To: design team
Subject: kick-off, low-profile digital RC servo

A brand that sells model-car parts online needs a low-profile digital servo for steering. Its customers fit it themselves and send it back when water gets in, the drive strips or the lead pulls out. Plan for 30,000 a year.

What it must do:
- Stall torque 0.84 N m at 7.4 V, which is 84 N on a 10 mm horn. Hold 0.23 N m continuously.
- 600 degrees a second at 7.4 V, unloaded. Supply is 4.8 to 7.4 V.
- 45 degrees each way for pulses of 1 to 2 ms, with no more than 1.5 degrees of free play at the horn.
- Survive a jammed wheel at full command, and being turned by hand with the power off.

What it must fit:
- A chassis opening of 41.3 x 20.5 mm, formed by mounts that bolt up around the body. Four M3 screws on 50 x 10 mm, through slip-in rubber grommets with a 4.3 mm neck.
- The output on the centreline, 13.9 mm inboard of the nearer pair of screws. The lead leaves at that end, at least 8 mm below the mounting face.
- Standard horns: 25-tooth spline, 5.9 mm across, with an M3 screw at least 5 mm deep.
- A receiver plug with three sockets at 2.54 mm, good for 3 A, on a lead of at least 220 mm.

Limits: the body, without its output shaft, may be 32 mm high, with no more than 20 mm below the mounting face. Mass is 50 g at most, lead included.

It lives outdoors from -10 to 50 °C, in puddles and wet grass, with random vibration of 0.04 g²/Hz. It travels in a padded envelope, so it must also take 1 m drops.

We are a small servo maker, and assembly is by hand at a bench. Our small gear hobs are module 0.3 and 0.4, and none of them cuts the horn spline.

# The design

**Getting a drive under 32 mm**

The footprint is settled by the chassis, so height is the fight. I make the body 40.8 x 20 mm, which leaves 0.25 mm all round in the opening. The output sits at x -11.1, as the horn position demands.

A small brushed motor, 15.5 mm across and 16 long, gives about 7.0 mN m at stall and 22,200 rpm free on 7.4 V. Laying it down would save only half a millimetre of height and would need a right-angle gear. I stand it up beside the output. The motor and the 15.7 mm output wheel take 31.2 of the 38.5 mm inside. The gears run across the motor's top and step down to the output.

The ratio must satisfy both torque and speed. At 204:1, and with 65% efficiency assumed for a greased train, 7.0 x 204 x 0.65 gives 0.93 N m. Free speed is 22,200 x 6 / 204 = 653 degrees a second, and I expect about 625 after drag.

Four meshes would need about 3.8:1 each, so 38-tooth wheels on 10-tooth pinions. At module 0.3 those are 11.8 mm across. On a first shaft 3.9 mm off the centreline, where mine lies, such a wheel would reach 9.8 mm, and the inside wall is at about 8.8. Five meshes keep the wheels on the inner shafts at 10.6 mm or less.

**Teeth, from motor to horn**

At 0.84 N m the last mesh carries 0.84 / 0.0076 = 111 N. On a 4 mm face at module 0.4, with a form factor of 0.3, the root sees 111 / (4 x 0.4 x 0.3) = 230 MPa. That rules out plastic gears. The four pinions on pins are case-hardened 16MnCr5. The third and fourth wheels are phosphor bronze. The first two wheels and the motor pinion carry about 10 N or less, and are free-cutting brass. All are turned from bar and hobbed. The ten-tooth pinions would undercut badly, so every pinion is shifted out by 0.35 module and its wheel shifted in as much, which leaves the centre distances alone.

Each wheel presses onto its own pinion, where the pinion's teeth are turned down to stubs. They bite into a plain round bore like a knurl, so there is no key to cut.

The output gear is the awkward one. Cut from bar it would need a spline tool that we don't have. I have the blank metal injection moulded in 420 stainless with spline, lug and sensor slot in it. Then it is turned, hobbed, hardened and ground on its journals.

**Holding the shafts in line**

A horn pulling 84 N at z 30.8 overhangs the upper bearing. With bearing centres 12.1 mm apart, the upper one takes 84 x 18.15 / 12.1 = 126 N from the horn and 36 N from the teeth, 162 N together. The lower takes at most 124 N, with the horn pulling the other way. Plain bores in the case would wear into steering play. Two MR106 ball bearings, 6 x 10 x 2.5 mm, have a static rating of 218 N.

The case is in three pieces of PA6-GF30, injection moulded at this volume. A deep box with one lid would leave either the gears or the electronics out of reach. The middle piece takes motor and sensor from below, and pins and lower bearing from above. One mould half forms all its pin holes and the bearing seat, so no parting line shifts them. I ask for a 0.06 mm position zone, held by setting the core pins after the first shots. That is tighter than ordinary moulding, and it is my trade for fine teeth in a plastic case.

The top piece carries the mounting tabs, 2.6 mm thick. The horn's side pull makes 84 x 12.8 = 1,075 N mm, or about 54 N at each screw. Over 4.6 mm to the wall, half the tab's width sees 54 x 4.6 / 10.5 = 24 MPa, before counting the sloping rib that backs it. Moist PA6-GF30 breaks at about 100 MPa.

**Knowing the angle, and stopping**

A magnet on the shaft would not wear, but the board lies 6.6 mm below the shaft's end, so its chip would need a second board. I put a 5 kilohm potentiometer directly under the output gear. Its split shaft is 2.06 mm across the flats and springs into a 2.0 mm slot, so the joint has no play. It has 220 degrees of track. A lug on the output gear meets blocks in the top case at 90 degrees each way, before the track runs out. At stall, 144 N lands on a flat of about 1.35 x 3.3 mm, or 32 MPa.

The board, 19 x 17.3 mm, lies under the potentiometer with its parts downward. It carries a controller, a 3.3 V regulator and an H-bridge. Stall draws about 2.4 A. After 2 s of drive without motion the firmware, which is no part of this design, is to cut the duty to the continuous torque. That torque needs 0.23 / (204 x 0.65) = 1.7 mN m from the motor, about 0.6 A and 1 W of heat.

Two wires run to the motor and three to the potentiometer, with slack so that the board folds out. The three-core lead is soldered straight in.

**Keeping water out**

Both seams have a 0.6 mm cord in a 0.45 mm groove, squeezed 25% by the case screws. A 1 mm O-ring runs on the shaft's neck, and small rings sit under the screw heads. A nitrile boot, clamped between cover and middle case, grips each core of the lead.

**Building it, and opening it again**

The motor is glued into its tower, and the epoxy keys into side windows so that vibration can't work it loose. Next come the potentiometer, pins, lower bearing and output gear. The fourth, third, first and second gears follow, greased. The upper bearing goes on after them, because it overhangs the fourth wheel. Top case, board with boot, cover and four 2 x 22 screws finish it. Those screws open the whole servo for service, but a dead motor means a new middle case.

**Against the memo**

- Stall torque and speed: 0.93 N m and 625 degrees a second expected without the fuse asked for below; to be tested with it in, as is running on 4.8 V. At 0.93 N m every load above rises by a tenth, and the upper bearing sees 179 N.
- 84 N at the horn: bearings and tabs hold a steady pull by calculation; repeated pulls at 50 °C, and the plastic around the bearings, are to be tested. At stall the output gear's hardened flanks see an estimated 1,290 MPa, and the bronze wheels' up to 900. That 900 is more than bronze bears for long, so before release the third and fourth wheels must change to hardened steel, with a new joint to their pinions because the stubs can't bite into it, or a wear sum for real steering loads must clear them. Gear life is then to be tested.
- 0.23 N m continuous: to be tested.
- A jammed wheel: missed, and the firmware's limit is still to be tested. There is no fuse or current sensor, so protection rests on the firmware. If that hangs or a transistor fails shorted, the motor can go on taking 7.4 x 2.4 = 18 W, or the lead a dead short, and either can start a fire. Before release the board needs a resettable fuse in its supply line, tested on 4.8 and 7.4 V with the firmware's limit switched off; it will cost some stall torque. Its rating has still to be worked out. To leave 0.84 N m it may add at most 3.1 x (0.93 / 0.84 - 1) = 0.33 ohm to the motor's 3.1. It must pass 2.4 A for the firmware's 2 s at 50 °C, yet trip at -10 °C on the 4.8 / 3.43 = 1.4 A that a jam then draws on 4.8 V. The model still lacks this fuse.
- Travel: the stops at 90 degrees leave room for 45 each way; the match to the pulses is set in firmware and is to be tested.
- Turning by hand: the stops guard the potentiometer; a hard wrench is to be tested.
- Play: about 1 degree expected; to be tested.
- Height: met, 28.5 mm against 32, with 18.0 of the 20 allowed below the mounting face and the screw heads flush.
- Opening, screws and output position: met, with 40.8 x 20 in 41.3 x 20.5 mm, 4.3 mm holes on 50 x 10, and the output 25 - 11.1 = 13.9 mm inboard. The lead's boot starts 10.6 mm below the mounting face, where 8 is asked.
- Horn spline and screw: met, 25 teeth at 5.9 mm across, and 6 mm of thread less a 0.5 mm countersink, against 5.
- Plug and lead: met, 2.4 A against 3 A, and 250 mm against 220.
- Mass: about 42 g plus 3 g of lead; to be weighed.
- Water, a pull on the lead, cold, heat, vibration and drops: to be tested. The board has 0.15 mm of play between cover and lip, so I will watch its solder joints. Foam on the cover's ribs must take up that play before release; it isn't in the model yet.

The pin positions are the weakest point in production. If the moulds hold only 0.11 mm, I expect a few servos in a hundred to run tight, and the core pins must be set again before release.

design.py (build123d, millimetres) builds the pieces and their assembly, and ends with product, the parts list, where each made piece names the folder of its shop programs. Its other words: bodies: what moves as one, the first standing still; joins: how the copies of a body hold; joints: a tree, each at 0 in the pose drawn; couples: gears, screws, belts and cables; cables: drawn only; order: each copy with the way it comes from, and how far; show: about six seconds of the product at work; yearly: how many are made in a year; spec: the ratings, loads, sizes and flows of such a product; drives: what moves each axis; tolerances: datums, sizes and fits that matter, by piece. Part 1 of 2:

FILE: design.py
"""Low-profile digital RC servo, 40.8 x 20 x 28.5: brushed motor, five spur meshes, 25-tooth output."""
import math

from build123d import *


# Case, outside
CASE_L, CASE_W, CASE_R = 40.8, 20.0, 0.9
LOW_SEAM, HIGH_SEAM, TOP_Z, CAP_Z = 6.6, 13.4, 26.4, 28.5
DRAFT, SEAM_BREAK, EDGE_R, LEAD_IN = 0.5, 0.1, 0.4, 0.3
OUTPUT = (-11.1, 0.0)
PLATEAU_R, PLATEAU_Z, CAP_LEAN = 9.0, 26.9, 15
RINGS = ((13.4, 27.6), (10.0, 28.1))  # diameter, top
PIN_BOSS_D, PIN_BOSS_Z, STEP_R = 4.1, 27.7, 0.35
CAP_X, CAP_L, CAP_R = 10.2, 14.4, 1.2
RECESS_L, RECESS_W, RECESS_R, RECESS_Z = 11.0, 14.9, 0.8, 28.1
LABEL_L, LABEL_W, LABEL_R, LABEL_T = 10.4, 14.3, 1.3, 0.1
RELIEF, RELIEF_Z, RELIEF_R, BOTTOM_R = 4.7, 1.4, 2.0, 0.7

# Mounting tabs: four open holes on 50 x 10, for the rubber grommets of standard-size servos
TAB_L, TAB_W, TAB_R, TAB_Z, TAB_T = 55.0, 18.6, 1.0, 18.0, 2.6
MOUNT_L, MOUNT_W, MOUNT_D, MOUNT_SLOT, PRONG_R, BLEND_R = 50.0, 10.0, 4.3, 2.3, 0.3, 0.25
RIB_W, RIB_END, RIB_Z, RIB_SLOPE, RIB_R = 2.6, 26.4, 23.0, 18, 1.1

# Walls, laps and seals
SHELL, WALL, FLOOR, CEILING_Z, CAP_CEILING_Z = 1.15, 1.0, 1.3, 25.5, 26.9  # SHELL: sides of top case and cover; WALL: round bosses
CORNER_R, ROOT_R = 0.5, 0.3
LIP_PLAY, LIP_T, HIGH_LIP_Z, LOW_LIP_Z = 0.03, 0.8, 15.4, 4.95  # both lips are on the middle case; at the lead end the deck's edge locates the top case
INSIDE_L, INSIDE_W = CASE_L - 2 * SHELL, CASE_W - 2 * SHELL
LIP_L, LIP_W = INSIDE_L - 2 * LIP_PLAY, INSIDE_W - 2 * LIP_PLAY
BAY_L, BAY_W = LIP_L - 2 * LIP_T, LIP_W - 2 * LIP_T
GASKET_CORD, GROOVE_W, GROOVE_H, GROOVE_R = 0.6, 0.72, 0.45, 1.1  # face seals: the case screws squeeze them 25%, and they fill 87% of their grooves
SHAFT_CORD, SHAFT_GLAND_D, SHAFT_GLAND_Z, SHAFT_HOLE_D = 1.0, 6.9, 27.3, 6.2
SCREW_CORD, SCREW_GLAND_D, SCREW_GLAND_H = 0.5, 3.2, 0.4

# Case screws
SCREW_X, SCREW_Y, SCREW_D, SCREW_L, HEAD_D, HEAD_H = 17.8, 7.4, 2.0, 22.0, 4.0, 1.4
SCREW_HOLE, SCREW_PILOT, BOSS_D, COLUMN_D = 2.1, 1.55, 3.6, 3.8
SCREWS = [(sx * SCREW_X, sy * SCREW_Y) for sx in (-1, 1) for sy in (-1, 1)]

# Motor and its tower
MOTOR = (10.6, 0.0)
MOTOR_D, MOTOR_L, MOTOR_Z, MOTOR_PLAY = 15.5, 16.0, 19.4, 0.05
MOTOR_NOSE_D, MOTOR_NOSE_H, MOTOR_SHAFT_D, MOTOR_SHAFT_H = 5.0, 1.2, 1.5, 3.8
TAG_Y, TAG_H = 5.0, 1.5
DECK_UNDER_Z, DECK_Z, TOWER_Z, TOWER_R, TOWER_END = 12.5, 13.9, 21.0, 8.7, 19.1
WINDOW_Z, SIDE_WINDOW, END_WINDOW = 16.0, 3.6, 6.0
GLUE_HOLE, GLUE_HOLE_D = (14.6, 4.0), 2.4
CORINGS, CORING_D = ((17.9, 4.9), (15.2, 7.5)), 1.0  # in the solid corners beside the motor

# Gear train, 204:1; 20 degree involutes, each wheel shifted in as far as its pinion is shifted out
PRESSURE_ANGLE, SHIFT, PIN_PLAY, END_FLOAT, THRUST_PLAY = 20, 0.35, 0.02, 0.15, 0.05
PINION_BACKLASH, WHEEL_BACKLASH = 0.01, (None, 0.04, 0.04, 0.04, 0.04, 0.02)  # the pressed wheels swell and take more; with the pins' play, 1 degree at the output
WHEEL_PRESS, PIN_PRESS = 0.06, 0.02
BORE_ALLOWANCE = (None, 0, 0, 0.01, 0.01)  # the last two pinions run on m6 dowels, and their wheels press their bores in
MODULE, LAST_MODULE = 0.3, 0.4
MESHES = (  # module, pinion's teeth, wheel's teeth, shift
    (MODULE, 10, 29, SHIFT),  # motor to first gear
    (MODULE, 13, 34, SHIFT),  # first to second
    (MODULE, 10, 32, SHIFT),  # second to third
    (MODULE, 14, 31, SHIFT),  # third to fourth
    (LAST_MODULE, 10, 38, SHIFT),  # fourth to output
)
PINION_Z = ((21.2, 23.2), (21.9, 25.2), (21.8, 25.2), (18.6, 23.8), (14.2, 21.5))  # motor, first to fourth gear
WHEEL_Z = (None, (21.9, 22.9), (24.2, 25.2), (21.9, 23.8), (18.7, 21.5), (14.3, 18.3))  # first to fourth gear, output; 0.4 apart where they overlap
STUB_D = (None, 4.2, 3.3, 4.5, 4.4)  # bores of the wheels, which sit on the pinions' shortened teeth
PINS = (None, (1.2, 7, 20.0), (1.2, 7, 20.0), (1.5, 12, 14.9), (2.0, 16, 10.9))  # diameter, length, lower end; a push fit at both ends
PIN_POSITION = 0.06  # the zone of each pin hole, held by setting the core pins after trial shots: at its worst no mesh binds, and the contact ratio is 1.18
FOURTH_ANGLE, THIRD_ANGLE, SECOND_ANGLE = 23, -79, -2  # the way to each pin from the shaft that it drives
CENTRES = [m * (pinion + wheel) / 2 for m, pinion, wheel, _ in MESHES]


def polar(start, length, angle):
    return (start[0] + length * math.cos(math.radians(angle)), start[1] + length * math.sin(math.radians(angle)))


def heading(a, b):
    return math.degrees(math.atan2(b[1] - a[1], b[0] - a[0]))


FOURTH = polar(OUTPUT, CENTRES[4], FOURTH_ANGLE)
THIRD = polar(FOURTH, CENTRES[3], THIRD_ANGLE)
SECOND = polar(THIRD, CENTRES[2], SECOND_ANGLE)
SPAN = math.dist(SECOND, MOTOR)
FIRST = polar(SECOND, CENTRES[1], heading(SECOND, MOTOR) + math.degrees(math.acos((CENTRES[1] ** 2 + SPAN**2 - CENTRES[0] ** 2) / (2 * CENTRES[1] * SPAN))))
SHAFTS = (MOTOR, FIRST, SECOND, THIRD, FOURTH, OUTPUT)

# Output: 25T servo spline, 5.9 across, with an M3 hole for the horn screw
SPLINE_D, SPLINE_ROOT_D, SPLINE_TEETH, SPLINE_LAND = 5.9, 5.4, 25, 0.15
SPLINE_Z, SPLINE_TOP, SPLINE_CHAMFER = 27.6, 32.8, (0.35, 0.6)  # chamfer: across, along
HORN_THREAD, HORN_PITCH, HORN_DEPTH, HORN_DRILL_DEPTH, HORN_SINK_D = 3.0, 0.5, 6.0, 8.0, 4.0
HUB_D, NECK_D, WEB_T, RIM_D = 7.0, 5.3, 2.0, 10.8
KEY_W, KEY_L, KEY_R, KEY_DEPTH, KEY_MOUTH_D, KEY_FUNNEL, HUB_CORE_D, HUB_CORE_DEPTH = 2.0, 3.8, 0.3, 6.0, 4.2, 0.8, 1.8, 11.0
LUG_R, LUG_T, LUG_Z, STOP_BLOCK_T, STOP_BLOCK_Z = 6.8, 2.0, 22.0, 2.8, 18.7
TRAVEL = 45  # each way, for pulses of 1 to 2 ms

# Two open ball bearings MR106: bore, outside, width. A horn of 10 mm at stall puts at most 165 N on the upper and 125 N on the lower (C0 218 N)
BEARING, RING_T, BEARING_RELIEF, JOURNAL_PLAY = (6, 10, 2.5), 0.5, 0.2, 0.005
UPPER_BEARING_Z, LOWER_BEARING_Z = 23.5, DECK_Z - BEARING[2]
JOURNAL_D = BEARING[0] - JOURNAL_PLAY  # the upper bearing is pushed on by finger, after the fourth gear that lies under it

# Potentiometer and board
POT_SEAT_Z, POT_W, POT_H, POT_EAR_Y, POT_EAR_T, POT_LUG_L, POT_LUG_PITCH = 10.2, 9.0, 3.5, 6.3, 0.8, 1.3, 1.8
POT_BUSH_D, POT_BUSH_H, POT_BUSH_PLAY, POT_SHAFT_D, POT_SHAFT_H = 5.0, 0.9, 0.04, 3.0, 6.8
POT_SPRING, POT_SLIT, POT_SLIT_L = 0.06, 0.8, 5.3  # the split shaft's flats are so much wider than the gear's slot, and leave it no play
POT_Z = POT_SEAT_Z - POT_H
POT_SCREW_D, POT_SCREW_L, POT_PILOT = 1.6, 4, 1.3
BOARD_X0, BOARD_X1, BOARD_W, BOARD_T, BOARD_Z, BOARD_NOTCH = -17.5, 1.5, 17.3, 1.0, 3.8, 2.3
BOARD_RIBS_X, BOARD_RIB_T, BOARD_GRIP_Y = (-12.5, -3.5), 1.0, 7.9
LEAD_PAD_X, LEAD_PAD_PITCH, WIRE_HOLE_X, MOTOR_WIRE_D, POT_WIRE_D = -15.6, 1.6, 0.1, 0.7, 0.6

# Lead, boot and JR-type receiver plug (three sockets at 2.54)
LEAD_L, LEAD_WIRE_D, LEAD_Z = 250, 1.2, 5.4
BOOT_FLANGE, BOOT_ROOT, BOOT_NOSE, BOOT_R = (7.0, 4.0), (6.5, 3.5), (5.4, 2.9), 0.9  # width, height
BOOT_FLANGE_T, BOOT_L = 1.4, 5.1
BOOT_NECK, BOOT_BACK_T, BOOT_SQUEEZE = (5.4, 2.8), 0.8, 0.3
BOOT_BORE = 1.05  # round each core of the lead, which it grips and seals
PLUG_L, PLUG_W, PLUG_T, PLUG_PITCH = 14.0, 7.9, 2.6, 2.54
PLUG_X, COIL_TURNS = -60.0, 1.75

BASED = (Align.CENTER, Align.CENTER, Align.MIN)
SLOPE = math.tan(math.radians(DRAFT))


def level(z):
    return Plane.XY.offset(z)


def on(place, z, turn=0):
    return Location((*place, z), (0, 0, turn))


def drafted(outline, z0, z1, angle=DRAFT, mode=Mode.ADD, end_r=0):
    """Extrudes an outline from z0 to z1, narrowing on the way; a negative angle widens it."""
    neutral = Plane((0, 0, z0), z_dir=(0, 0, z1 - z0))
    for face in outline.faces():
        with BuildPart(mode=Mode.PRIVATE) as prism:
            extrude(level(z0) * face, abs(z1 - z0), dir=neutral.z_dir)
            draft(prism.faces().filter_by(lambda f: abs(f.normal_at().Z) < 0.5), neutral, angle)
            if end_r:
                fillet(edges_at(prism, z1), end_r)
        add(prism.part, mode=mode)


def rounds(places, d, z0, z1, mode=Mode.ADD):
    """Plain round pads, or holes, between two heights."""
    with Locations(*[(x, y, min(z0, z1)) for x, y in places]):
        Cylinder(d / 2, abs(z1 - z0), align=BASED, mode=mode)


def bosses(places, d, root, tip, mode=Mode.ADD):
    """Drafted bosses, or cored holes, d across at the tip."""
    radii = (d / 2 + abs(tip - root) * SLOPE, d / 2)
    with Locations(*[(x, y, min(root, tip)) for x, y in places]):
        Cone(*(radii if tip > root else radii[::-1]), abs(tip - root), align=BASED, mode=mode)


def lead_ins(places, d, z, way, size=LEAD_IN):
    """Chamfers the mouths of holes that run from z up (way 1) or down (way -1)."""
    radii = (d / 2 + size, d / 2)
    with Locations(*[(x, y, min(z, z + way * size)) for x, y in places]):
        Cone(*radii[::way], size, align=BASED, mode=Mode.SUBTRACT)


def edges_at(builder, z):
    return builder.edges().filter_by(lambda e: abs(e.bounding_box().min.Z - z) < 1e-3 and abs(e.bounding_box().max.Z - z) < 1e-3)


def tip_d(module, teeth, shift):
    return module * (teeth + 2 + 2 * shift)


def wheel_d(gear):
    module, _, teeth, shift = MESHES[gear - 1]
    return tip_d(module, teeth, -shift)


def pinion_d(gear):
    module, teeth, _, shift = MESHES[gear]
    return tip_d(module, teeth, shift)


def gear_outline(module, teeth, shift, backlash):
    """Involute teeth, the first on +X."""
    pressure, pitch_r = math.radians(PRESSURE_ANGLE), module * teeth / 2
    base_r, root_r = pitch_r * math.cos(pressure), pitch_r - module * (1.25 - shift)
    tip_r = tip_d(module, teeth, shift) / 2
    thick = module * (math.pi / 2 + 2 * shift * math.tan(pressure)) - backlash

    def half(r):
        roll = math.acos(min(base_r / r, 1))
        return math.degrees(thick / (2 * pitch_r) + math.tan(pressure) - pressure - math.tan(roll) + roll)

    foot_r, step = max(base_r, root_r), 360 / teeth
    flank = (foot_r, (foot_r + tip_r) / 2, tip_r)
    with BuildSketch(mode=Mode.PRIVATE) as outline:
        with BuildLine():
            for k in range(teeth):
                for side in (-1, 1):
                    ThreePointArc(*[polar((0, 0), r, k * step + side * half(r)) for r in flank])
                    if foot_r > root_r:
                        Line(*[polar((0, 0), r, k * step + side * half(r)) for r in (root_r, foot_r)])
                ThreePointArc(*[polar((0, 0), tip_r, k * step + side * half(tip_r)) for side in (-1, 0, 1)])
                ThreePointArc(*[polar((0, 0), root_r, k * step + a) for a in (half(root_r), step / 2, step - half(root_r))])
        make_face()
    return outline.sketch


def room_outline(length, width, post_d, corner_r=0):
    """The inside of a case piece, between its corner columns."""
    with BuildSketch(mode=Mode.PRIVATE) as room:
        Rectangle(length, width)
        with Locations(*[(x + math.copysign(post_d / 2, x), y + math.copysign(post_d / 2, y)) for x, y in SCREWS]):
            RectangleRounded(2 * post_d, 2 * post_d, post_d / 2, mode=Mode.SUBTRACT)
        if corner_r:
            fillet(room.vertices().filter_by(lambda v: abs(abs(v.X) - length / 2) < 1e-3 or abs(abs(v.Y) - width / 2) < 1e-3), corner_r)
    return room.sketch


def lip_outline():
    return room_outline(LIP_L, LIP_W, COLUMN_D + 2 * END_FLOAT, CORNER_R)


def add_lip(root, tip):
    """A spigot along both sides and the motor's end, between the screw columns."""
    with BuildPart(mode=Mode.PRIVATE) as lip:
        extrude(level(min(root, tip)) * lip_outline(), abs(tip - root))
        chamfer(edges_at(lip, tip), LEAD_IN)
        with BuildSketch(level(min(root, tip))):
            Rectangle(BAY_L, BAY_W)
            Rectangle(CASE_L / 2, BAY_W, align=(Align.MAX, Align.CENTER))
        extrude(amount=abs(tip - root), mode=Mode.SUBTRACT)
    add(lip.part)


def cut_gasket_groove(seam, way):
    with BuildSketch(mode=Mode.PRIVATE) as groove:
        RectangleRounded(LIP_L + 2 * GROOVE_W, LIP_W + 2 * GROOVE_W, GROOVE_R + GROOVE_W)
        RectangleRounded(LIP_L, LIP_W, GROOVE_R, mode=Mode.SUBTRACT)
    extrude(level(seam) * groove.sketch, GROOVE_H, dir=(0, 0, way), mode=Mode.SUBTRACT)


def make_tab_rib():
    with BuildPart() as rib:
        with BuildSketch(level(TAB_Z + EDGE_R)):
            with Locations((RIB_END, 0)):
                SlotOverall(2 * (RIB_END - CASE_L / 2), RIB_W, align=(Align.MAX, Align.CENTER))
        extrude(amount=TOP_Z - TAB_Z)
        split(bisect_by=Plane((CASE_L / 2, 0, RIB_Z)).rotated((0, RIB_SLOPE, 0)), keep=Keep.BOTTOM)
        fillet(rib.faces().sort_by(Axis.Z)[-1].edges(), RIB_R)
    return rib.part


def make_top_case():
    tab_top, under_tab = TAB_Z + TAB_T, (TAB_Z - HIGH_SEAM) * SLOPE
    _, seat_d, seat_w = BEARING
    seat_top = UPPER_BEARING_Z + seat_w + END_FLOAT
    with BuildPart() as case:
        # Shell: the sides lean in from the seam, the ends from the tabs' undersides
        for z, off_l, off_w in ((HIGH_SEAM, under_tab, 0), (TAB_Z, 0, under_tab)):
            with BuildSketch(level(z)):
                RectangleRounded(CASE_L - 2 * off_l, CASE_W - 2 * off_w, CASE_R)
        loft(ruled=True)
        with BuildSketch(level(TAB_Z)):
            RectangleRounded(CASE_L, CASE_W - 2 * under_tab, CASE_R)
        extrude(amount=TOP_Z - TAB_Z, taper=DRAFT)
        fillet(edges_at(case, TOP_Z), EDGE_R)
        chamfer(edges_at(case, HIGH_SEAM), SEAM_BREAK)

        # Tabs with their open holes and ribs
        with BuildPart() as tabs:
            with BuildSketch(level(TAB_Z)) as plan:
                RectangleRounded(TAB_L, TAB_W, TAB_R)
                with GridLocations(MOUNT_L, MOUNT_W, 2, 2):
                    Circle(MOUNT_D / 2, mode=Mode.SUBTRACT)
                with GridLocations(TAB_L, MOUNT_W, 2, 2):
                    Rectangle(TAB_L - MOUNT_L, MOUNT_SLOT, mode=Mode.SUBTRACT)
                fillet(plan.vertices().filter_by(lambda v: abs(abs(abs(v.Y) - MOUNT_W / 2) - MOUNT_SLOT / 2) < 1e-3), PRONG_R)
            extrude(amount=TAB_T)
            fillet(edges_at(tabs, tab_top), BLEND_R)
            with PolarLocations(0, 2):
                add(make_tab_rib())
            fillet(edges_at(tabs, tab_top).filter_by(lambda e: abs(e.center().Y) < RIB_W and abs(e.center().X) <= RIB_END), BLEND_R)

        # Plateau, label cap, shaft rings and pin bosses
        sunk = TOP_Z - EDGE_R
        foot_r = PLATEAU_R + EDGE_R * math.tan(math.radians(CAP_LEAN))
        with BuildPart() as plateau:
            with BuildSketch(level(sunk)):
                with Locations(OUTPUT):
                    Circle(foot_r)
                    Rectangle(CAP_X - OUTPUT[0], 2 * foot_r, align=(Align.MIN, Align.CENTER))
            extrude(amount=PLATEAU_Z - sunk, taper=CAP_LEAN)
            fillet(edges_at(plateau, PLATEAU_Z), STEP_R)
        with BuildPart() as cap:
            with BuildSketch(level(sunk)):
                with Locations((CAP_X, 0)):
                    RectangleRounded(CAP_L, 2 * foot_r, CAP_R)
            extrude(amount=CAP_Z - sunk, taper=CAP_LEAN)
            fillet(edges_at(cap, CAP_Z), EDGE_R)
            with BuildSketch(level(RECESS_Z)):
                with Locations((CAP_X, 0)):
                    RectangleRounded(RECESS_L, RECESS_W, RECESS_R)
            extrude(amount=CAP_Z - RECESS_Z, mode=Mode.SUBTRACT)
        for places, d, top in (*[([OUTPUT], d, z) for d, z in RINGS], ([THIRD, FOURTH], PIN_BOSS_D, PIN_BOSS_Z)):
            with BuildPart() as step:
                bosses(places, d, TOP_Z, top)
                fillet(edges_at(step, top), STEP_R)

        # Gear room
        drafted(room_outline(INSIDE_L, INSIDE_W, BOSS_D, CORNER_R), HIGH_SEAM, CEILING_Z, mode=Mode.SUBTRACT, end_r=ROOT_R)
        with BuildSketch(mode=Mode.PRIVATE) as under_cap:
            with Locations((CAP_X, 0)):
                RectangleRounded(RECESS_L, 2 * (PLATEAU_R - WALL), CAP_R + ROOT_R)
        drafted(under_cap.sketch, CEILING_Z, CAP_CEILING_Z, CAP_LEAN, Mode.SUBTRACT, ROOT_R)
        bosses(SCREWS, SCREW_PILOT, HIGH_SEAM, CEILING_Z - WALL, Mode.SUBTRACT)
        lead_ins(SCREWS, SCREW_PILOT, HIGH_SEAM, 1)

        # Bearing boss, the two blocks that stop the output, and the pin supports
        with BuildPart():  # cut back where the third wheel passes
            bosses([OUTPUT], seat_d + 2 * WALL, CEILING_Z, UPPER_BEARING_Z)
            with Locations(on(OUTPUT, WHEEL_Z[3][1] + 2 * END_FLOAT, heading(OUTPUT, THIRD))):
                Box(seat_d, seat_d / 2, seat_w, align=(Align.MIN, Align.CENTER, Align.MAX), mode=Mode.SUBTRACT)
        with BuildSketch(mode=Mode.PRIVATE) as stops:
            for side, align in ((1, Align.MIN), (-1, Align.MAX)):
                with Locations((OUTPUT[0] + LUG_T / 2, side * (seat_d / 2 + END_FLOAT))):
                    Rectangle(STOP_BLOCK_T, (CASE_W - SHELL - seat_d) / 2, align=(Align.MIN, align))
        drafted(stops.sketch, STOP_BLOCK_Z, CEILING_Z, -DRAFT)
        bosses([(OUTPUT[0] + (LUG_T + STOP_BLOCK_T) / 2, side * (INSIDE_W / 2 - WALL * 2 / 3)) for side in (-1, 1)], WALL, STOP_BLOCK_Z, CEILING_Z, Mode.SUBTRACT)
        for gear in (1, 2):
            bosses([SHAFTS[gear]], PINS[gear][0] + 2 * WALL, CAP_CEILING_Z, PINION_Z[gear][1] + END_FLOAT)
        with BuildPart():  # the fourth pin's boss is cut back where the third wheel passes
            bosses([FOURTH], PINS[4][0] + 2 * WALL, CEILING_Z, PINION_Z[4][1] + END_FLOAT)
            bosses([THIRD], wheel_d(3) + 2 * THRUST_PLAY + END_FLOAT, PINION_Z[4][1], CEILING_Z, Mode.SUBTRACT)
        lead_ins([THIRD], PINS[3][0], CEILING_Z, 1)
        with BuildPart():  # the third pin's boss is cut back where the second wheel passes
            bosses([THIRD], BOSS_D, CEILING_Z + LEAD_IN, PINION_Z[3][1] + END_FLOAT)
            with Locations((*THIRD, CEILING_Z + LEAD_IN)):
                Box(BOSS_D, 2 * BOSS_D, BOSS_D, align=(Align.MIN, Align.CENTER, Align.MAX), mode=Mode.SUBTRACT)
        for gear in (1, 2, 3, 4):
            d, length, foot = PINS[gear]
            mouth = PINION_Z[gear][1] + END_FLOAT
            rounds([SHAFTS[gear]], d, mouth, foot + length + END_FLOAT, Mode.SUBTRACT)
            lead_ins([SHAFTS[gear]], d, mouth, 1)

        # Bearing seat, O-ring gland and shaft hole
        rounds([OUTPUT], seat_d, UPPER_BEARING_Z, seat_top, Mode.SUBTRACT)
        lead_ins([OUTPUT], seat_d, UPPER_BEARING_Z, 1)
        rounds([OUTPUT], seat_d - 2 * RING_T, seat_top, seat_top + BEARING_RELIEF, Mode.SUBTRACT)
        rounds([OUTPUT], SHAFT_GLAND_D, seat_top, SHAFT_GLAND_Z, Mode.SUBTRACT)
        lead_ins([OUTPUT], SHAFT_GLAND_D, seat_top + BEARING_RELIEF, 1, BEARING_RELIEF)
        rounds([OUTPUT], SHAFT_HOLE_D, seat_top, CAP_Z, Mode.SUBTRACT)
    return case.part


def make_middle_case():
    pocket_d, (_, seat_d, _) = MOTOR_D + 2 * MOTOR_PLAY, BEARING
    pot_screws = [(OUTPUT[0], side * POT_EAR_Y) for side in (-1, 1)]
    with BuildPart() as case:
        # The band that shows
        with BuildSketch(level(LOW_SEAM)):
            RectangleRounded(CASE_L, CASE_W, CASE_R)
        extrude(amount=HIGH_SEAM - LOW_SEAM, taper=DRAFT)
        chamfer(edges_at(case, LOW_SEAM) + edges_at(case, HIGH_SEAM), SEAM_BREAK)

        # Gasket grooves, upper lip, gear deck and motor tower
        cut_gasket_groove(HIGH_SEAM, -1)
        cut_gasket_groove(LOW_SEAM, 1)
        extrude(level(HIGH_SEAM) * lip_outline(), DECK_Z - HIGH_SEAM)
        add_lip(DECK_Z, HIGH_LIP_Z)
        with BuildPart() as tower:
            with BuildSketch(mode=Mode.PRIVATE) as plan:
                with Locations(MOTOR):
                    Circle(TOWER_R)
                    Rectangle(TOWER_R, 2 * TOWER_R, align=(Align.MIN, Align.CENTER))
                add(room_outline(2 * TOWER_END, CASE_W, COLUMN_D + 2 * END_FLOAT), mode=Mode.INTERSECT)
                with Locations(FOURTH):
                    Circle(wheel_d(4) / 2 + END_FLOAT, mode=Mode.SUBTRACT)
            drafted(plan.sketch, DECK_Z, TOWER_Z)
            chamfer(edges_at(tower, TOWER_Z), LEAD_IN)

        # Pin bosses
        for gear in (1, 2):
            rounds([SHAFTS[gear]], 2 * PINS[gear][0], TOWER_Z, PINION_Z[gear][0] - THRUST_PLAY)
        bosses([THIRD], PINS[3][0] + 2 * WALL, DECK_Z, PINION_Z[3][0] - THRUST_PLAY)
        rounds([FOURTH], 1.6 * PINS[4][0], DECK_Z, PINION_Z[4][0] - THRUST_PLAY)

        # Electronics bay, motor pocket and lower lip
        with BuildSketch(mode=Mode.PRIVATE) as bay:
            add(room_outline(BAY_L, BAY_W, COLUMN_D))
            with Locations(MOTOR):
                Circle(TOWER_R + END_FLOAT, mode=Mode.SUBTRACT)
                Rectangle(CASE_L, CASE_W, align=(Align.MIN, Align.CENTER), mode=Mode.SUBTRACT)
            fillet(bay.vertices().filter_by(lambda v: v.X < OUTPUT[0] and (abs(v.X + BAY_L / 2) < 1e-3 or abs(abs(v.Y) - BAY_W / 2) < 1e-3)), CORNER_R)
        drafted(bay.sketch, LOW_SEAM, DECK_UNDER_Z, mode=Mode.SUBTRACT, end_r=ROOT_R)
        add_lip(LOW_SEAM, LOW_LIP_Z)
        bosses([MOTOR], pocket_d, LOW_LIP_Z, MOTOR_Z, Mode.SUBTRACT)
        with BuildPart(mode=Mode.SUBTRACT):
            with Locations((*MOTOR, LOW_SEAM)):
                Cone(pocket_d / 2 + LEAD_IN, pocket_d / 2, LEAD_IN, align=BASED)
            Box(BAY_L, BAY_W, 2 * HIGH_SEAM, mode=Mode.INTERSECT)
        rounds([MOTOR], MOTOR_NOSE_D + PIN_PLAY, MOTOR_Z, TOWER_Z, Mode.SUBTRACT)
        lead_ins([MOTOR], MOTOR_NOSE_D + PIN_PLAY, MOTOR_Z, 1)
        bosses([(x, side * y) for x, y in CORINGS for side in (-1, 1)], CORING_D, LOW_SEAM, DECK_UNDER_Z, Mode.SUBTRACT)
        rounds([GLUE_HOLE], GLUE_HOLE_D, MOTOR_Z, TOWER_Z, Mode.SUBTRACT)
        with BuildSketch(level(WINDOW_Z)):
            with Locations(MOTOR):
                Rectangle(SIDE_WINDOW, CASE_W)
                Rectangle(CASE_W / 2, END_WINDOW, align=(Align.MIN, Align.CENTER))
                Circle(pocket_d / 2 - EDGE_R, mode=Mode.SUBTRACT)
        extrude(amount=TOWER_Z - WINDOW_Z, mode=Mode.SUBTRACT)

        # Seat of the lower bearing, and under it the potentiometer's pilot and screw bosses; boss of the fourth pin
        bosses([OUTPUT], seat_d + 2 * SHELL, DECK_UNDER_Z, POT_SEAT_Z)
        bosses(pot_screws, 2 * POT_SCREW_D, DECK_UNDER_Z, POT_Z + POT_EAR_T)
        with BuildSketch(mode=Mode.PRIVATE) as ties:
            with Locations(OUTPUT), GridLocations(1, BAY_W, 1, 2):
                Rectangle(1.5 * POT_SCREW_D, 2 * WALL)
        drafted(ties.sketch, POT_Z + POT_EAR_T, DECK_UNDER_Z, -DRAFT)
        rounds(pot_screws, POT_PILOT, POT_Z, POT_Z + POT_SCREW_L + 0.5, Mode.SUBTRACT)
        rounds([OUTPUT], seat_d, LOWER_BEARING_Z, DECK_Z, Mode.SUBTRACT)
        lead_ins([OUTPUT], seat_d, DECK_Z, -1)
        rounds([OUTPUT], seat_d - 2 * RING_T, LOWER_BEARING_Z - BEARING_RELIEF, DECK_Z, Mode.SUBTRACT)
        rounds([OUTPUT], POT_BUSH_D, POT_SEAT_Z, DECK_Z, Mode.SUBTRACT)
        lead_ins([OUTPUT], POT_BUSH_D, POT_SEAT_Z, 1)
        bosses([FOURTH], PINS[4][0] + 2 * WALL, DECK_UNDER_Z, PINS[4][2] - WALL)

        # Pin holes and screw holes
        for gear in (1, 2, 3, 4):
            d, _, foot = PINS[gear]
            mouth = PINION_Z[gear][0] - THRUST_PLAY
            rounds([SHAFTS[gear]], d, foot, mouth, Mode.SUBTRACT)
            lead_ins([SHAFTS[gear]], d, mouth, -1)
        bosses(SCREWS, SCREW_HOLE, LOW_SEAM, HIGH_SEAM, Mode.SUBTRACT)
    return case.part


def make_bottom_cover():
    with BuildPart() as cover:
        with BuildSketch(mode=Mode.PRIVATE) as plan:
            RectangleRounded(CASE_L, CASE_W, CASE_R)
        drafted(plan.sketch, LOW_SEAM, 0)
        fillet(edges_at(cover, 0), BOTTOM_R)
        chamfer(edges_at(cover, LOW_SEAM), SEAM_BREAK)

        # Room
        drafted(room_outline(INSIDE_L, INSIDE_W, COLUMN_D, CORNER_R), LOW_SEAM, FLOOR, mode=Mode.SUBTRACT, end_r=ROOT_R)

        # Corner reliefs for the screw heads, and the steps that back them inside
        with BuildSketch(level(FLOOR)):
            with GridLocations(CASE_L, CASE_W, 2, 2):
                RectangleRounded(2 * (RELIEF + WALL), 2 * (RELIEF + WALL), RELIEF_R + WALL)
            Rectangle(CASE_L - SHELL, CASE_W - SHELL, mode=Mode.INTERSECT)
        extrude(amount=RELIEF_Z + WALL - FLOOR)
        with BuildSketch():
            with GridLocations(CASE_L, CASE_W, 2, 2):
                RectangleRounded(2 * RELIEF, 2 * RELIEF, RELIEF_R)
        extrude(amount=RELIEF_Z, mode=Mode.SUBTRACT)

        # Ribs that hold the board under the middle case's lip, two at its end that keep it off the motor, and pads under the motor
        for places, top in ((BOARD_RIBS_X, BOARD_Z), ([BOARD_X1 + 2 * END_FLOAT + BOARD_RIB_T / 2], BOARD_Z + BOARD_T)):
            with BuildSketch(mode=Mode.PRIVATE) as ribs:
                with Locations(*[(x, side * INSIDE_W / 2) for x in places for side in (-1, 1)]):
                    Rectangle(BOARD_RIB_T, INSIDE_W - 2 * BOARD_GRIP_Y)
                Rectangle(CASE_L, CASE_W - SHELL, mode=Mode.INTERSECT)
            drafted(ribs.sketch, top, FLOOR, -DRAFT)
        bosses([(MOTOR[0] + side * TAG_Y, 0) for side in (-1, 1)], 1.6 * WALL, FLOOR, MOTOR_Z - MOTOR_L - END_FLOAT)

        # Notch for the boot, screw holes and their O-ring seats
        with BuildSketch(Plane.YZ.offset(-CASE_L / 2)):
            with Locations((0, LEAD_Z - BOOT_NECK[1] / 2)):
                RectangleRounded(BOOT_NECK[0], 3 * BOOT_NECK[1], BOOT_R, align=(Align.CENTER, Align.MIN))
        extrude(amount=2 * SHELL, mode=Mode.SUBTRACT)
        rounds(SCREWS, SCREW_HOLE, 0, LOW_SEAM, Mode.SUBTRACT)
        rounds(SCREWS, SCREW_GLAND_D, RELIEF_Z, RELIEF_Z + SCREW_GLAND_H, Mode.SUBTRACT)
    return cover.part


def make_label():
    with BuildPart() as label:
        with BuildSketch():
            RectangleRounded(LABEL_L, LABEL_W, LABEL_R)
        extrude(amount=LABEL_T)
    return label.part


def boot_bore_outline():
    with BuildSketch(mode=Mode.PRIVATE) as bore:
        with GridLocations(LEAD_WIRE_D, 1, 3, 1):
            Circle(BOOT_BORE / 2)
        Rectangle(2 * LEAD_WIRE_D, BOOT_BORE / 2)
    return bore.sketch


def make_cable_boot():
    """Its origin is where the lead passes the case's end face."""
    neck_l, neck_w = SHELL + SEAM_BREAK / 2, BOOT_NECK[0] + BOOT_SQUEEZE
    with BuildPart() as boot:
        for x, size in ((-BOOT_FLANGE_T, BOOT_ROOT), (-BOOT_L, BOOT_NOSE)):
            with BuildSketch(Plane.YZ.offset(x)):
                RectangleRounded(*size, BOOT_R)
        loft(ruled=True)
        fillet(boot.faces().sort_by(Axis.X)[0].edges(), EDGE_R)
        with BuildPart() as flange:
            with BuildSketch(Plane.YZ):
                RectangleRounded(*BOOT_FLANGE, BOOT_R)
            extrude(amount=-BOOT_FLANGE_T)
            fillet(flange.faces().filter_by(Axis.X).edges(), 0.2)
        # Neck and inner flange: oversize so that the notch squeezes it, and flat on top, where it bears on the middle case and its gasket
        with BuildPart():
            with BuildSketch(Plane.YZ):
                with Locations((0, -(BOOT_NECK[1] + BOOT_SQUEEZE) / 2)):
                    RectangleRounded(neck_w, 2 * BOOT_NECK[1], BOOT_R, align=(Align.CENTER, Align.MIN))
            extrude(amount=neck_l)
            with BuildSketch(Plane.YZ.offset(neck_l)):
                RectangleRounded(*BOOT_FLANGE, BOOT_R)
            extrude(amount=BOOT_BACK_T)
            split(bisect_by=level(LOW_SEAM + BOOT_SQUEEZE / 2 - LEAD_Z), keep=Keep.BOTTOM)
        extrude(Plane.YZ * boot_bore_outline(), BOOT_L, both=True, mode=Mode.SUBTRACT)
    return boot.part


def pinion_bore(gear):
    return PINS[gear][0] + PIN_PLAY + BORE_ALLOWANCE[gear] if gear else MOTOR_SHAFT_D - PIN_PRESS


def stub_z(gear):
    """Where the wheel sits on its pinion, from the pinion's lower end."""
    return [z - PINION_Z[gear][0] for z in WHEEL_Z[gear]]


def make_pinion(gear):
    """A pinion, toothed from end to end; the teeth are shortened where the wheel is pressed on."""
    module, teeth, _, shift = MESHES[gear]
    length = PINION_Z[gear][1] - PINION_Z[gear][0]
    with BuildPart() as pinion:
        extrude(gear_outline(module, teeth, shift, PINION_BACKLASH), length)
        if gear:
            low, high = stub_z(gear)
            end, shoulder, way = (0, high, 1) if gear == 1 else (length, low, -1)
            stub_r, clear_r = (STUB_D[gear] + WHEEL_PRESS) / 2, pinion_d(gear)
            with BuildSketch(Plane.XZ):
                Polygon((stub_r - LEAD_IN / 2, end), (clear_r, end), (clear_r, shoulder), (stub_r, shoulder), (stub_r, end + way * LEAD_IN), align=None)
            revolve(axis=Axis.Z, mode=Mode.SUBTRACT)
        rounds([(0, 0)], pinion_bore(gear), 0, length, Mode.SUBTRACT)
    return pinion.part


def make_wheel(gear):
    module, _, teeth, shift = MESHES[gear - 1]
    width = WHEEL_Z[gear][1] - WHEEL_Z[gear][0]
    with BuildPart() as wheel:
        extrude(gear_outline(module, teeth, -shift, WHEEL_BACKLASH[gear]), width)
        rounds([(0, 0)], STUB_D[gear], 0, width, Mode.SUBTRACT)
    return wheel.part


def make_motor_pinion():
    return make_pinion(0)


def make_first_pinion():
    return make_pinion(1)


def make_second_pinion():
    return make_pinion(2)


def make_third_pinion():
    return make_pinion(3)


def make_fourth_pinion():
    return make_pinion(4)


def make_first_wheel():
    return make_wheel(1)


def make_second_wheel():
    return make_wheel(2)


def make_third_wheel():
    return make_wheel(3)


def make_fourth_wheel():
    return make_wheel(4)


# Heights on the output gear, from its lower end
GEAR_FROM, GEAR_TO, LUG_TO = (z - LOWER_BEARING_Z for z in (*WHEEL_Z[5], LUG_Z))
STUB_TO, JOURNAL_FROM = BEARING[2], UPPER_BEARING_Z - LOWER_BEARING_Z
JOURNAL_TO = JOURNAL_FROM + BEARING[2]
SPLINE_FROM, OUTPUT_H = SPLINE_Z - LOWER_BEARING_Z, SPLINE_TOP - LOWER_BEARING_Z


def spline_outline():
    """Straight-flanked vees. The shop's hobs can't generate them, so the gear's blank is metal injection moulded with its spline"""
    step, land = 360 / SPLINE_TEETH, math.degrees(SPLINE_LAND / SPLINE_D)
    with BuildSketch(mode=Mode.PRIVATE) as outline:
        with BuildLine():
            for k in range(SPLINE_TEETH):
                Polyline(*[polar((0, 0), d / 2, k * step + a) for d, a in ((SPLINE_D, land - step / 2), (SPLINE_ROOT_D, 0), (SPLINE_D, step / 2 - land))])
                ThreePointArc(*[polar((0, 0), SPLINE_D / 2, (k + 0.5) * step + side * land) for side in (-1, 0, 1)])
        make_face()
    return outline.sketch


def add_hub():
    """The output gear's hub, with the lug that meets the stops"""
    bosses([(0, 0)], HUB_D, GEAR_TO, JOURNAL_FROM)
    with BuildSketch(mode=Mode.PRIVATE) as lug:
        with Locations((-LUG_R / 2, 0)):
            RectangleRounded(LUG_R, LUG_T, ROOT_R)
    drafted(lug.sketch, GEAR_TO, LUG_TO)


def cut_hollows():
    """From below: the output wheel's coring, and the funnel and slot that take the potentiometer's shaft"""
    with BuildSketch(mode=Mode.PRIVATE) as coring:
        Circle(RIM_D / 2)
        Circle(HUB_D / 2, mode=Mode.SUBTRACT)
    drafted(coring.sketch, GEAR_FROM, GEAR_TO - WEB_T, mode=Mode.SUBTRACT, end_r=CORNER_R)
    rounds([(0, 0)], KEY_MOUTH_D, -WALL, STUB_TO, Mode.SUBTRACT)
    with Locations((0, 0, STUB_TO)):
        Cone(KEY_MOUTH_D / 2, HUB_CORE_D / 2, KEY_FUNNEL, align=BASED, mode=Mode.SUBTRACT)
    with BuildSketch(mode=Mode.PRIVATE) as slot:
        RectangleRounded(KEY_L, KEY_W, KEY_R)
    extrude(slot.sketch, KEY_DEPTH, mode=Mode.SUBTRACT)
    bosses([(0, 0)], HUB_CORE_D, KEY_DEPTH, HUB_CORE_DEPTH, Mode.SUBTRACT)


def make_output_gear():
    module, _, teeth, shift = MESHES[4]
    journal_r, spline_r, core_d = JOURNAL_D / 2, SPLINE_D / 2, HORN_THREAD - HORN_PITCH
    across, along = SPLINE_CHAMFER
    with BuildPart() as gear:
        with BuildPart():
            extrude(level(SPLINE_FROM) * spline_outline(), OUTPUT_H - SPLINE_FROM)
            with BuildSketch(Plane.XZ):
                Polygon((spline_r - across, OUTPUT_H), (spline_r + across, OUTPUT_H), (spline_r + across, OUTPUT_H - 2 * along), align=None)
            revolve(axis=Axis.Z, mode=Mode.SUBTRACT)

        # Wheel, both journals, and the neck on which the O-ring runs
        extrude(level(GEAR_FROM) * gear_outline(module, teeth, -shift, WHEEL_BACKLASH[5]), GEAR_TO - GEAR_FROM)
        with BuildSketch(Plane.XZ):
            Polygon(
                (0, 0), (journal_r - LEAD_IN, 0), (journal_r, LEAD_IN), (journal_r, STUB_TO), (HUB_D / 2, STUB_TO), (HUB_D / 2, GEAR_FROM), (journal_r, GEAR_FROM),
                (journal_r, JOURNAL_TO - LEAD_IN), (NECK_D / 2, JOURNAL_TO), (NECK_D / 2, SPLINE_FROM), (0, SPLINE_FROM), align=None)
        revolve(axis=Axis.Z)
        add_hub()
        cut_hollows()

        # M3 for the horn screw
        rounds([(0, 0)], HORN_THREAD, OUTPUT_H - HORN_DEPTH, OUTPUT_H, Mode.SUBTRACT)
        rounds([(0, 0)], core_d, OUTPUT_H - HORN_DRILL_DEPTH, OUTPUT_H, Mode.SUBTRACT)
        with Locations((0, 0, OUTPUT_H - HORN_DRILL_DEPTH)):
            Cone(0, core_d / 2, core_d / 2 / math.tan(math.radians(59)), align=(Align.CENTER, Align.CENTER, Align.MAX), mode=Mode.SUBTRACT)
        lead_ins([(0, 0)], HORN_THREAD, OUTPUT_H, -1, (HORN_SINK_D - HORN_THREAD) / 2)
    return gear.part


def make_control_board():
    """Parts on top as it is made; it goes in parts downward."""
    with BuildPart() as board:
        with BuildSketch():
            with Locations(((BOARD_X0 + BOARD_X1) / 2, 0)):
                Rectangle(BOARD_X1 - BOARD_X0, BOARD_W)
            with Locations(*[(-SCREW_X - BOARD_NOTCH, side * (SCREW_Y + BOARD_NOTCH)) for side in (-1, 1)]):
                RectangleRounded(4 * BOARD_NOTCH, 4 * BOARD_NOTCH, 1, mode=Mode.SUBTRACT)
        extrude(amount=BOARD_T)
    return board.part


# Bought parts
def make_motor_can():
    """Its origin is the middle of its front face."""
    with BuildPart() as can:
        rounds([(0, 0)], MOTOR_D, -MOTOR_L, 0)
        fillet(edges_at(can, 0), 0.5)
        rounds([(0, 0)], MOTOR_NOSE_D, -MOTOR_L - 1, MOTOR_NOSE_H)
        with Locations(*[(0, side * TAG_Y, -MOTOR_L) for side in (-1, 1)]):
            Box(0.3, 1.4, TAG_H, align=(Align.CENTER, Align.CENTER, Align.MAX))
        rounds([(0, 0)], 11.4, 1.5 - MOTOR_L, -1, Mode.SUBTRACT)
        rounds([(0, 0)], MOTOR_SHAFT_D + 0.04, -MOTOR_L - 0.5, MOTOR_NOSE_H, Mode.SUBTRACT)
    return can.part


def make_motor_rotor():
    with BuildPart() as rotor:
        rounds([(0, 0)], MOTOR_SHAFT_D, -MOTOR_L - 0.4, MOTOR_SHAFT_H)
        chamfer(edges_at(rotor, MOTOR_SHAFT_H), 0.15)
        rounds([(0, 0)], 11, 5 - MOTOR_L, -2)
        rounds([(0, 0)], 3, 1.6 - MOTOR_L, -1.1)
    return rotor.part


def make_pot_body():
    """Its origin is the middle of the face that seats under the deck."""
    ears = [(0, side * POT_EAR_Y) for side in (-1, 1)]
    with BuildPart() as pot:
        with BuildSketch(level(-POT_H)):
            RectangleRounded(POT_W, POT_W, 0.8)
        extrude(amount=POT_H)
        with BuildSketch(level(-POT_H)):
            SlotCenterToCenter(2 * POT_EAR_Y, 3.2, rotation=90)
        extrude(amount=POT_EAR_T)
        rounds(ears, POT_SCREW_D + 0.2, -POT_H, 0, Mode.SUBTRACT)
        with Locations(*[(POT_W / 2, k * POT_LUG_PITCH, 0.3 - POT_H) for k in (-1, 0, 1)]):
            Box(2 * POT_LUG_L, 0.9, 0.3)
        rounds([(0, 0)], POT_BUSH_D - POT_BUSH_PLAY, 0, POT_BUSH_H)
        rounds([(0, 0)], POT_SHAFT_D + 0.06, -2.5, POT_BUSH_H, Mode.SUBTRACT)
        rounds([(0, 0)], 7.4, -2.6, -1.4, Mode.SUBTRACT)
    return pot.part


def make_pot_shaft():
    flats_from = LOWER_BEARING_Z + STUB_TO - POT_SEAT_Z
    with BuildPart() as shaft:
        rounds([(0, 0)], POT_SHAFT_D, -2.5, POT_SHAFT_H)
        with Locations(*[(0, side * (KEY_W + POT_SPRING + POT_SHAFT_D) / 2, flats_from) for side in (-1, 1)]):
            Box(POT_SHAFT_D, POT_SHAFT_D, POT_SHAFT_H, align=BASED, mode=Mode.SUBTRACT)
        chamfer(edges_at(shaft, POT_SHAFT_H), LEAD_IN)
        with Locations((0, 0, POT_SHAFT_H)):
            Box(2 * POT_SHAFT_D, POT_SLIT, 2 * POT_SLIT_L, mode=Mode.SUBTRACT)
        rounds([(0, 0)], 7, -2.5, -1.5)
    return shaft.part


def make_inner_ring(bore, outside, width):
    with BuildPart() as ring:
        rounds([(0, 0)], bore + 2 * RING_T, 0, width)
        rounds([(0, 0)], bore, 0, width, Mode.SUBTRACT)
        chamfer(ring.edges().filter_by(GeomType.CIRCLE), 0.1)
    return ring.part


def make_outer_ring(bore, outside, width):
    """Balls and cage are drawn as one with it"""
    with BuildPart() as ring:
        rounds([(0, 0)], outside, 0, width)
        chamfer(ring.edges().filter_by(GeomType.CIRCLE), 0.1)
        rounds([(0, 0)], bore + 2 * RING_T + 0.06, 0, width, Mode.SUBTRACT)
        for z in (0, width - 0.2):
            rounds([(0, 0)], outside - 2 * RING_T, z, z + 0.2, Mode.SUBTRACT)
    return ring.part


def make_pin(d, length):
    with BuildPart() as pin:
        rounds([(0, 0)], d, 0, length)
        chamfer(pin.edges().filter_by(GeomType.CIRCLE), d / 10)
    return pin.part


def make_screw(d, length, head_d, head_h):
    """A cross-recessed pan head screw for plastics."""
    with BuildPart() as screw:
        rounds([(0, 0)], head_d, 0, head_h)
        fillet(edges_at(screw, head_h), 0.4 * head_h)
        rounds([(0, 0)], d, 0.8 * d - length, 0)
        with Locations((0, 0, -length)):
            Cone(0.1 * d, d / 2, 0.8 * d, align=BASED)
        for turn in (0, 90):
            with BuildSketch(Plane.XZ.rotated((0, 0, turn))):
                Polygon((-d / 2, head_h), (-d / 6, 0.2 * head_h), (d / 6, 0.2 * head_h), (d / 2, head_h), align=None)
            extrude(amount=d / 9, both=True, mode=Mode.SUBTRACT)
    return screw.part


def make_o_ring(bore, cord):
    with BuildPart() as ring:
        Torus((bore + cord) / 2, cord / 2)
    return ring.part


def make_case_gasket():
    """An O-ring as it lies stretched in its groove; like the other rings it is drawn unsqueezed"""
    with BuildPart() as gasket:
        with BuildSketch(mode=Mode.PRIVATE) as line:
            RectangleRounded(LIP_L + GASKET_CORD, LIP_W + GASKET_CORD, GROOVE_R + GASKET_CORD / 2)
        path = line.sketch.wire()
        with BuildSketch(Plane(path @ 0, z_dir=path % 0)):
            Circle(GASKET_CORD / 2)
        sweep(path=path)
    return gasket.part


def make_plug():
    """Its origin is where the wires enter; it points along +Y."""
    with BuildPart() as plug:
        Box(PLUG_W, PLUG_L, PLUG_T, align=(Align.CENTER, Align.MIN, Align.CENTER))
        chamfer(plug.edges().filter_by(Axis.Y).group_by(Axis.Z)[-1], 0.6)
        for y, size in ((0, 1.6), (PLUG_L, 1.0)):
            with Locations(*[(k * PLUG_PITCH, y, 0) for k in (-1, 0, 1)]):
                Box(size, 6, size, mode=Mode.SUBTRACT)
        with Locations(*[(k * PLUG_PITCH, PLUG_L / 2, PLUG_T / 2) for k in (-1, 0, 1)]):
            Box(1.4, 4, 0.8, mode=Mode.SUBTRACT)
    return plug.part


def pinion_place(gear):
    """Turned so that its teeth enter the gaps of the wheel that it drives."""
    _, teeth, wheel, _ = MESHES[gear]
    way = heading(SHAFTS[gear], SHAFTS[gear + 1])
    late = (way + 180 - 180 / wheel) * wheel / teeth if gear == 4 else 0  # the output gear stands at mid travel
    return on(SHAFTS[gear], PINION_Z[gear][0], way + late)


def wheel_place(gear):
    return on(SHAFTS[gear], WHEEL_Z[gear][0], heading(SHAFTS[gear], SHAFTS[gear - 1]) + 180 / MESHES[gear - 1][2])

BOOT_END = -CASE_L / 2 - BOOT_L
COIL_R = (LEAD_L - (BOOT_END - PLUG_X) + PLUG_L / 2) / (2 + 2 * math.pi * COIL_TURNS)

if __name__ == "__main__":
    small_pin, gasket, screw_ring = make_pin(*PINS[1][:2]), make_case_gasket(), make_o_ring(SCREW_D, SCREW_CORD)
    case_screw, pot_screw = make_screw(SCREW_D, SCREW_L, HEAD_D, HEAD_H), make_screw(POT_SCREW_D, POT_SCREW_L, 3.0, 1.3)
    assembly = Compound(children=[
        Location() * make_middle_case(),  # Middle case-1
        Location() * make_top_case(),  # Top case-1
        Location() * make_bottom_cover(),  # Bottom cover-1
        on((CAP_X, 0), RECESS_Z) * make_label(),  # Label-1
        on((-CASE_L / 2, 0), LEAD_Z) * make_cable_boot(),  # Cable boot-1
        Location((0, 0, BOARD_Z + BOARD_T), (180, 0, 0)) * make_control_board(),  # Control board-1
        on(MOTOR, MOTOR_Z) * make_motor_can(),  # Motor can-1
        on(MOTOR, MOTOR_Z) * make_motor_rotor(),  # Motor rotor-1
        pinion_place(0) * make_motor_pinion(),  # Motor pinion-1
        wheel_place(1) * make_first_wheel(),  # First wheel-1
        pinion_place(1) * make_first_pinion(),  # First pinion-1
        wheel_place(2) * make_second_wheel(),  # Second wheel-1
        pinion_place(2) * make_second_pinion(),  # Second pinion-1
        wheel_place(3) * make_third_wheel(),  # Third wheel-1
        pinion_place(3) * make_third_pinion(),  # Third pinion-1
        wheel_place(4) * make_fourth_wheel(),  # Fourth wheel-1
        pinion_place(4) * make_fourth_pinion(),  # Fourth pinion-1
        on(OUTPUT, LOWER_BEARING_Z) * make_output_gear(),  # Output gear-1
        *[on(SHAFTS[gear], PINS[gear][2]) * small_pin for gear in (1, 2)],  # Small gear pin
        on(THIRD, PINS[3][2]) * make_pin(*PINS[3][:2]),  # Third gear pin-1
        on(FOURTH, PINS[4][2]) * make_pin(*PINS[4][:2]),  # Fourth gear pin-1
        on(OUTPUT, UPPER_BEARING_Z) * make_inner_ring(*BEARING),  # Upper bearing inner ring-1
        on(OUTPUT, UPPER_BEARING_Z) * make_outer_ring(*BEARING),  # Upper bearing outer ring-1
        on(OUTPUT, LOWER_BEARING_Z) * make_inner_ring(*BEARING),  # Lower bearing inner ring-1
        on(OUTPUT, LOWER_BEARING_Z) * make_outer_ring(*BEARING),  # Lower bearing outer ring-1
        on(OUTPUT, POT_SEAT_Z) * make_pot_body(),  # Potentiometer body-1
        on(OUTPUT, POT_SEAT_Z) * make_pot_shaft(),  # Potentiometer shaft-1
        *[Location((OUTPUT[0], side * POT_EAR_Y, POT_Z), (180, 0, 0)) * pot_screw for side in (-1, 1)],  # Potentiometer screw
        on(OUTPUT, SHAFT_GLAND_Z - SHAFT_CORD / 2) * make_o_ring(NECK_D, SHAFT_CORD),  # Shaft O-ring-1
        *[on((0, 0), z) * gasket for z in (HIGH_SEAM - GROOVE_H / 2, LOW_SEAM + GROOVE_H / 2)],  # Case gasket
        *[on(place, RELIEF_Z + SCREW_GLAND_H / 2) * screw_ring for place in SCREWS],  # Screw O-ring
        *[Location((*place, RELIEF_Z), (180, 0, 0)) * case_screw for place in SCREWS],  # Case screw
        on((PLUG_X, PLUG_L / 2), PLUG_T / 2, 180) * make_plug(),  # Receiver plug-1
    ])


def wire(d, colour, *points):
    return {"d": d, "finish": colour + " plastic", "through": [["case", list(at), list(way)] for at, way in points]}


def lead_wire(k, colour):
    """One core of the flat lead, k cores to +Y of its middle: from its pad, through the boot and round the coil to the plug."""
    y, r, steps = k * LEAD_WIRE_D, COIL_R - k * LEAD_WIRE_D, round(8 * COIL_TURNS)
    points = [((LEAD_PAD_X, k * LEAD_PAD_PITCH, LEAD_Z), (-1, 0, 0)), ((-CASE_L / 2 + 2, y, LEAD_Z), (-1, 0, 0)), ((BOOT_END, y, LEAD_Z), (-1, 0, 0))]
    for step in range(steps + 1):
        turn = -90 - 45 * step
        points.append(((*polar((PLUG_X - COIL_R, COIL_R), r, turn), LEAD_Z + (PLUG_T / 2 - LEAD_Z) * step / steps), (*polar((0, 0), 1, turn - 90), 0)))
    points.append(((PLUG_X - k * PLUG_PITCH, PLUG_L / 2 - 1, PLUG_T / 2), (0, -1, 0)))
    return wire(LEAD_WIRE_D, colour, *points)


def motor_wire(side, colour):
    """From the motor's tag, in a slack bow, up into the board."""
    bend_r, y = 3 * MOTOR_WIRE_D, side * TAG_Y
    tag_z, low_z = MOTOR_Z - MOTOR_L - 0.9, BOARD_Z - bend_r
    return wire(MOTOR_WIRE_D, colour, ((MOTOR[0], y, tag_z), (-1, 0, 0)), ((MOTOR[0] - 2 * bend_r, y + side * bend_r / 2, (tag_z + low_z) / 2), (-1, 0, 0)),
                ((WIRE_HOLE_X + bend_r, y, low_z), (-1, 0, 0)), ((WIRE_HOLE_X, y, BOARD_Z), (0, 0, 1)))


def pot_wire(k, colour):
    """From the potentiometer's lug, over a loop that lets the board fold out of the case, down into the board."""
    x, y, z = OUTPUT[0] + POT_W / 2 + POT_LUG_L, k * POT_LUG_PITCH, POT_Z + 0.3
    bend_r, loop_y, loop_z = (WIRE_HOLE_X - x) / 3, k * POT_LUG_PITCH / 2, DECK_UNDER_Z - POT_WIRE_D
    return wire(POT_WIRE_D, colour, ((x, y, z), (1, 0, 0)), ((x + bend_r, y, z + bend_r), (0, 0, 1)), ((x + bend_r, loop_y, loop_z - bend_r), (0, 0, 1)),
                ((x + 2 * bend_r, loop_y, loop_z), (1, 0, 0)), ((WIRE_HOLE_X, loop_y, loop_z - bend_r), (0, 0, -1)), ((WIRE_HOLE_X, y, BOARD_Z + BOARD_T), (0, 0, -1)))


GEARS = ("motor rotor", "first gear", "second gear", "third gear", "fourth gear", "output")
PINIONS = ("Motor pinion-1", "First pinion-1", "Second pinion-1", "Third pinion-1", "Fourth pinion-1")
WHEELS = (None, "First wheel-1", "Second wheel-1", "Third wheel-1", "Fourth wheel-1", "Output gear-1")
GEAR_PINS = ["Small gear pin-1", "Small gear pin-2", "Third gear pin-1", "Fourth gear pin-1"]
CASE = {"material": "PA6-GF30", "finish": "white plastic"}
WHEEL = {"material": "brass C360", "finish": "brass"}
LOADED_WHEEL = {"material": "phosphor bronze", "finish": "bronze"}  # hard drawn: at stall these teeth see 200 MPa at the root and 900 on the flank
PINION = {"material": "case-hardening steel 16MnCr5", "finish": "steel"}
MOTOR_UNIT = {"bought": "brushed DC motor 15.5 x 16, 4.8 to 7.4 V, 3.1 ohm, 18000 rpm and 5.8 mN m stall at 6 V", "material": "steel", "finish": "zinc steel"}
POT_UNIT = {"bought": "servo potentiometer 5 kohm linear, 9 x 9, 220 degrees, pilot bush and split flatted shaft", "material": "PBT-GF30", "finish": "black plastic"}
BEARING_UNIT = {"bought": "open ball bearing MR106 6 x 10 x 2.5", "material": "bearing steel 100Cr6", "finish": "steel"}
HARD_PIN = {"material": "bearing steel 100Cr6", "finish": "steel"}
SEAL = {"material": "rubber NBR", "finish": "black rubber"}
ABOVE, BELOW = [0, 0, 1], [0, 0, -1]

product = {
    "name": "Low-profile digital RC servo",
    "yearly": 30000,
    "pieces": {
        "Top case": {"folder": "top_case", **CASE},
        "Middle case": {"folder": "middle_case", **CASE},
        "Bottom cover": {"folder": "bottom_cover", **CASE},
        "Label": {"folder": "label", "material": "PET", "finish": "#b5202f plastic"},
        "Cable boot": {"folder": "cable_boot", **SEAL},
        "Control board": {"folder": "control_board", "material": "FR4", "finish": "green plastic"},
        "Motor pinion": {"folder": "motor_pinion", **WHEEL},
        "First wheel": {"folder": "first_wheel", **WHEEL},
        "Second wheel": {"folder": "second_wheel", **WHEEL},
        "Third wheel": {"folder": "third_wheel", **LOADED_WHEEL},
        "Fourth wheel": {"folder": "fourth_wheel", **LOADED_WHEEL},
        "First pinion": {"folder": "first_pinion", **PINION},
        "Second pinion": {"folder": "second_pinion", **PINION},
        "Third pinion": {"folder": "third_pinion", **PINION},
        "Fourth pinion": {"folder": "fourth_pinion", **PINION},
        "Output gear": {"folder": "output_gear", "material": "stainless steel 420", "finish": "stainless steel"},  # hardened: its flanks see 1290 MPa at stall
        "Motor can": {**MOTOR_UNIT, "grams": 8.5},
        "Motor rotor": {**MOTOR_UNIT, "grams": 3.5},
        "Potentiometer body": {**POT_UNIT, "grams": 0.8},
        "Potentiometer shaft": {**POT_UNIT, "grams": 0.2},
        "Upper bearing inner ring": {**BEARING_UNIT, "grams": 0.2},
        "Upper bearing outer ring": {**BEARING_UNIT, "grams": 0.45},
        "Lower bearing inner ring": {**BEARING_UNIT, "grams": 0.2},
        "Lower bearing outer ring": {**BEARING_UNIT, "grams": 0.45},
        "Small gear pin": {"bought": f"hardened ground steel shaft {PINS[1][0]:g} x {PINS[1][1]}", **HARD_PIN},
        **{name: {"bought": f"hardened ground dowel pin ISO 8734 {PINS[gear][0]:g} x {PINS[gear][1]}", **HARD_PIN}
           for gear, name in ((3, "Third gear pin"), (4, "Fourth gear pin"))},
        "Case screw": {"bought": "cross pan head screw for plastics 2 x 22, nickel plated", "material": "steel", "finish": "nickel",
                       "threads": [{"male": True, "d": SCREW_D, "pitch": -0.6, "from": [0, 0, 10 - SCREW_L], "to": [0, 0, -SCREW_L]}]},
        "Potentiometer screw": {"bought": f"TAPPING {POT_SCREW_D}x{POT_SCREW_L}"},
        "Shaft O-ring": {"bought": "O-ring 5 x 1 NBR", **SEAL},
        "Case gasket": {"bought": "O-ring 34 x 0.6 NBR", **SEAL},
        "Screw O-ring": {"bought": "O-ring 2 x 0.5 NBR", **SEAL},
        "Receiver plug": {"bought": "JR servo plug, 3 sockets at 2.54, 7.4 V 3 A, crimped on the lead", "material": "PA6", "finish": "black plastic", "grams": 0.5},
    },
    "bodies": {
        "case": ["Middle case-1"],
        "output": ["Output gear-1", "Upper bearing inner ring-1", "Lower bearing inner ring-1", "Potentiometer shaft-1"],  # the shaft is keyed by its sprung flats
        **{GEARS[gear]: [PINIONS[gear], WHEELS[gear]] for gear in (4, 3, 2, 1)},
        "motor rotor": ["Motor rotor-1", "Motor pinion-1"],
    },
    "joins": [
        *[[WHEELS[gear], PINIONS[gear], "press"] for gear in (1, 2, 3, 4)],  # the shortened teeth bite like a knurl
        ["Motor pinion-1", "Motor rotor-1", "press"],
        ["Cable boot-1", "Bottom cover-1", "clamp"],  # the case screws shut cover and middle case on its neck
        ["Motor can-1", "Middle case-1", "glue"],  # epoxy for 150 C, which keys into the tower's windows
        ["Label-1", "Top case-1", "glue"],
    ],
    "joints": [  # the output's range is what the pulses command; without power it turns on to the stops, at 90 each way
        {"name": "output", "type": "hinge", "on": "case", "moves": "output", "at": [*OUTPUT, UPPER_BEARING_Z], "axis": ABOVE, "range": [-TRAVEL, TRAVEL]},
        *[{"name": GEARS[gear], "type": "hinge", "on": "case", "moves": GEARS[gear], "at": [*SHAFTS[gear], PINION_Z[gear][0]], "axis": ABOVE} for gear in (4, 3, 2, 1, 0)],
    ],
    "couples": [{"follows": GEARS[gear], "drive": GEARS[gear + 1], "ratio": -MESHES[gear][2] / MESHES[gear][1], "between": [PINIONS[gear], WHEELS[gear + 1]]} for gear in (4, 3, 2, 1, 0)],
    # At 7.4 V the motor stalls at 7.0 mN m and runs free at 22,200 rpm: through 204:1, greased, at 65% that is 0.93 N m and, less drag, 625 degrees a second.
    "drives": [{"joint": "output", "by": ["Motor can-1", "Motor rotor-1"], "rated": 0.23, "peak": 0.84, "speed": 600, "brake": False}],
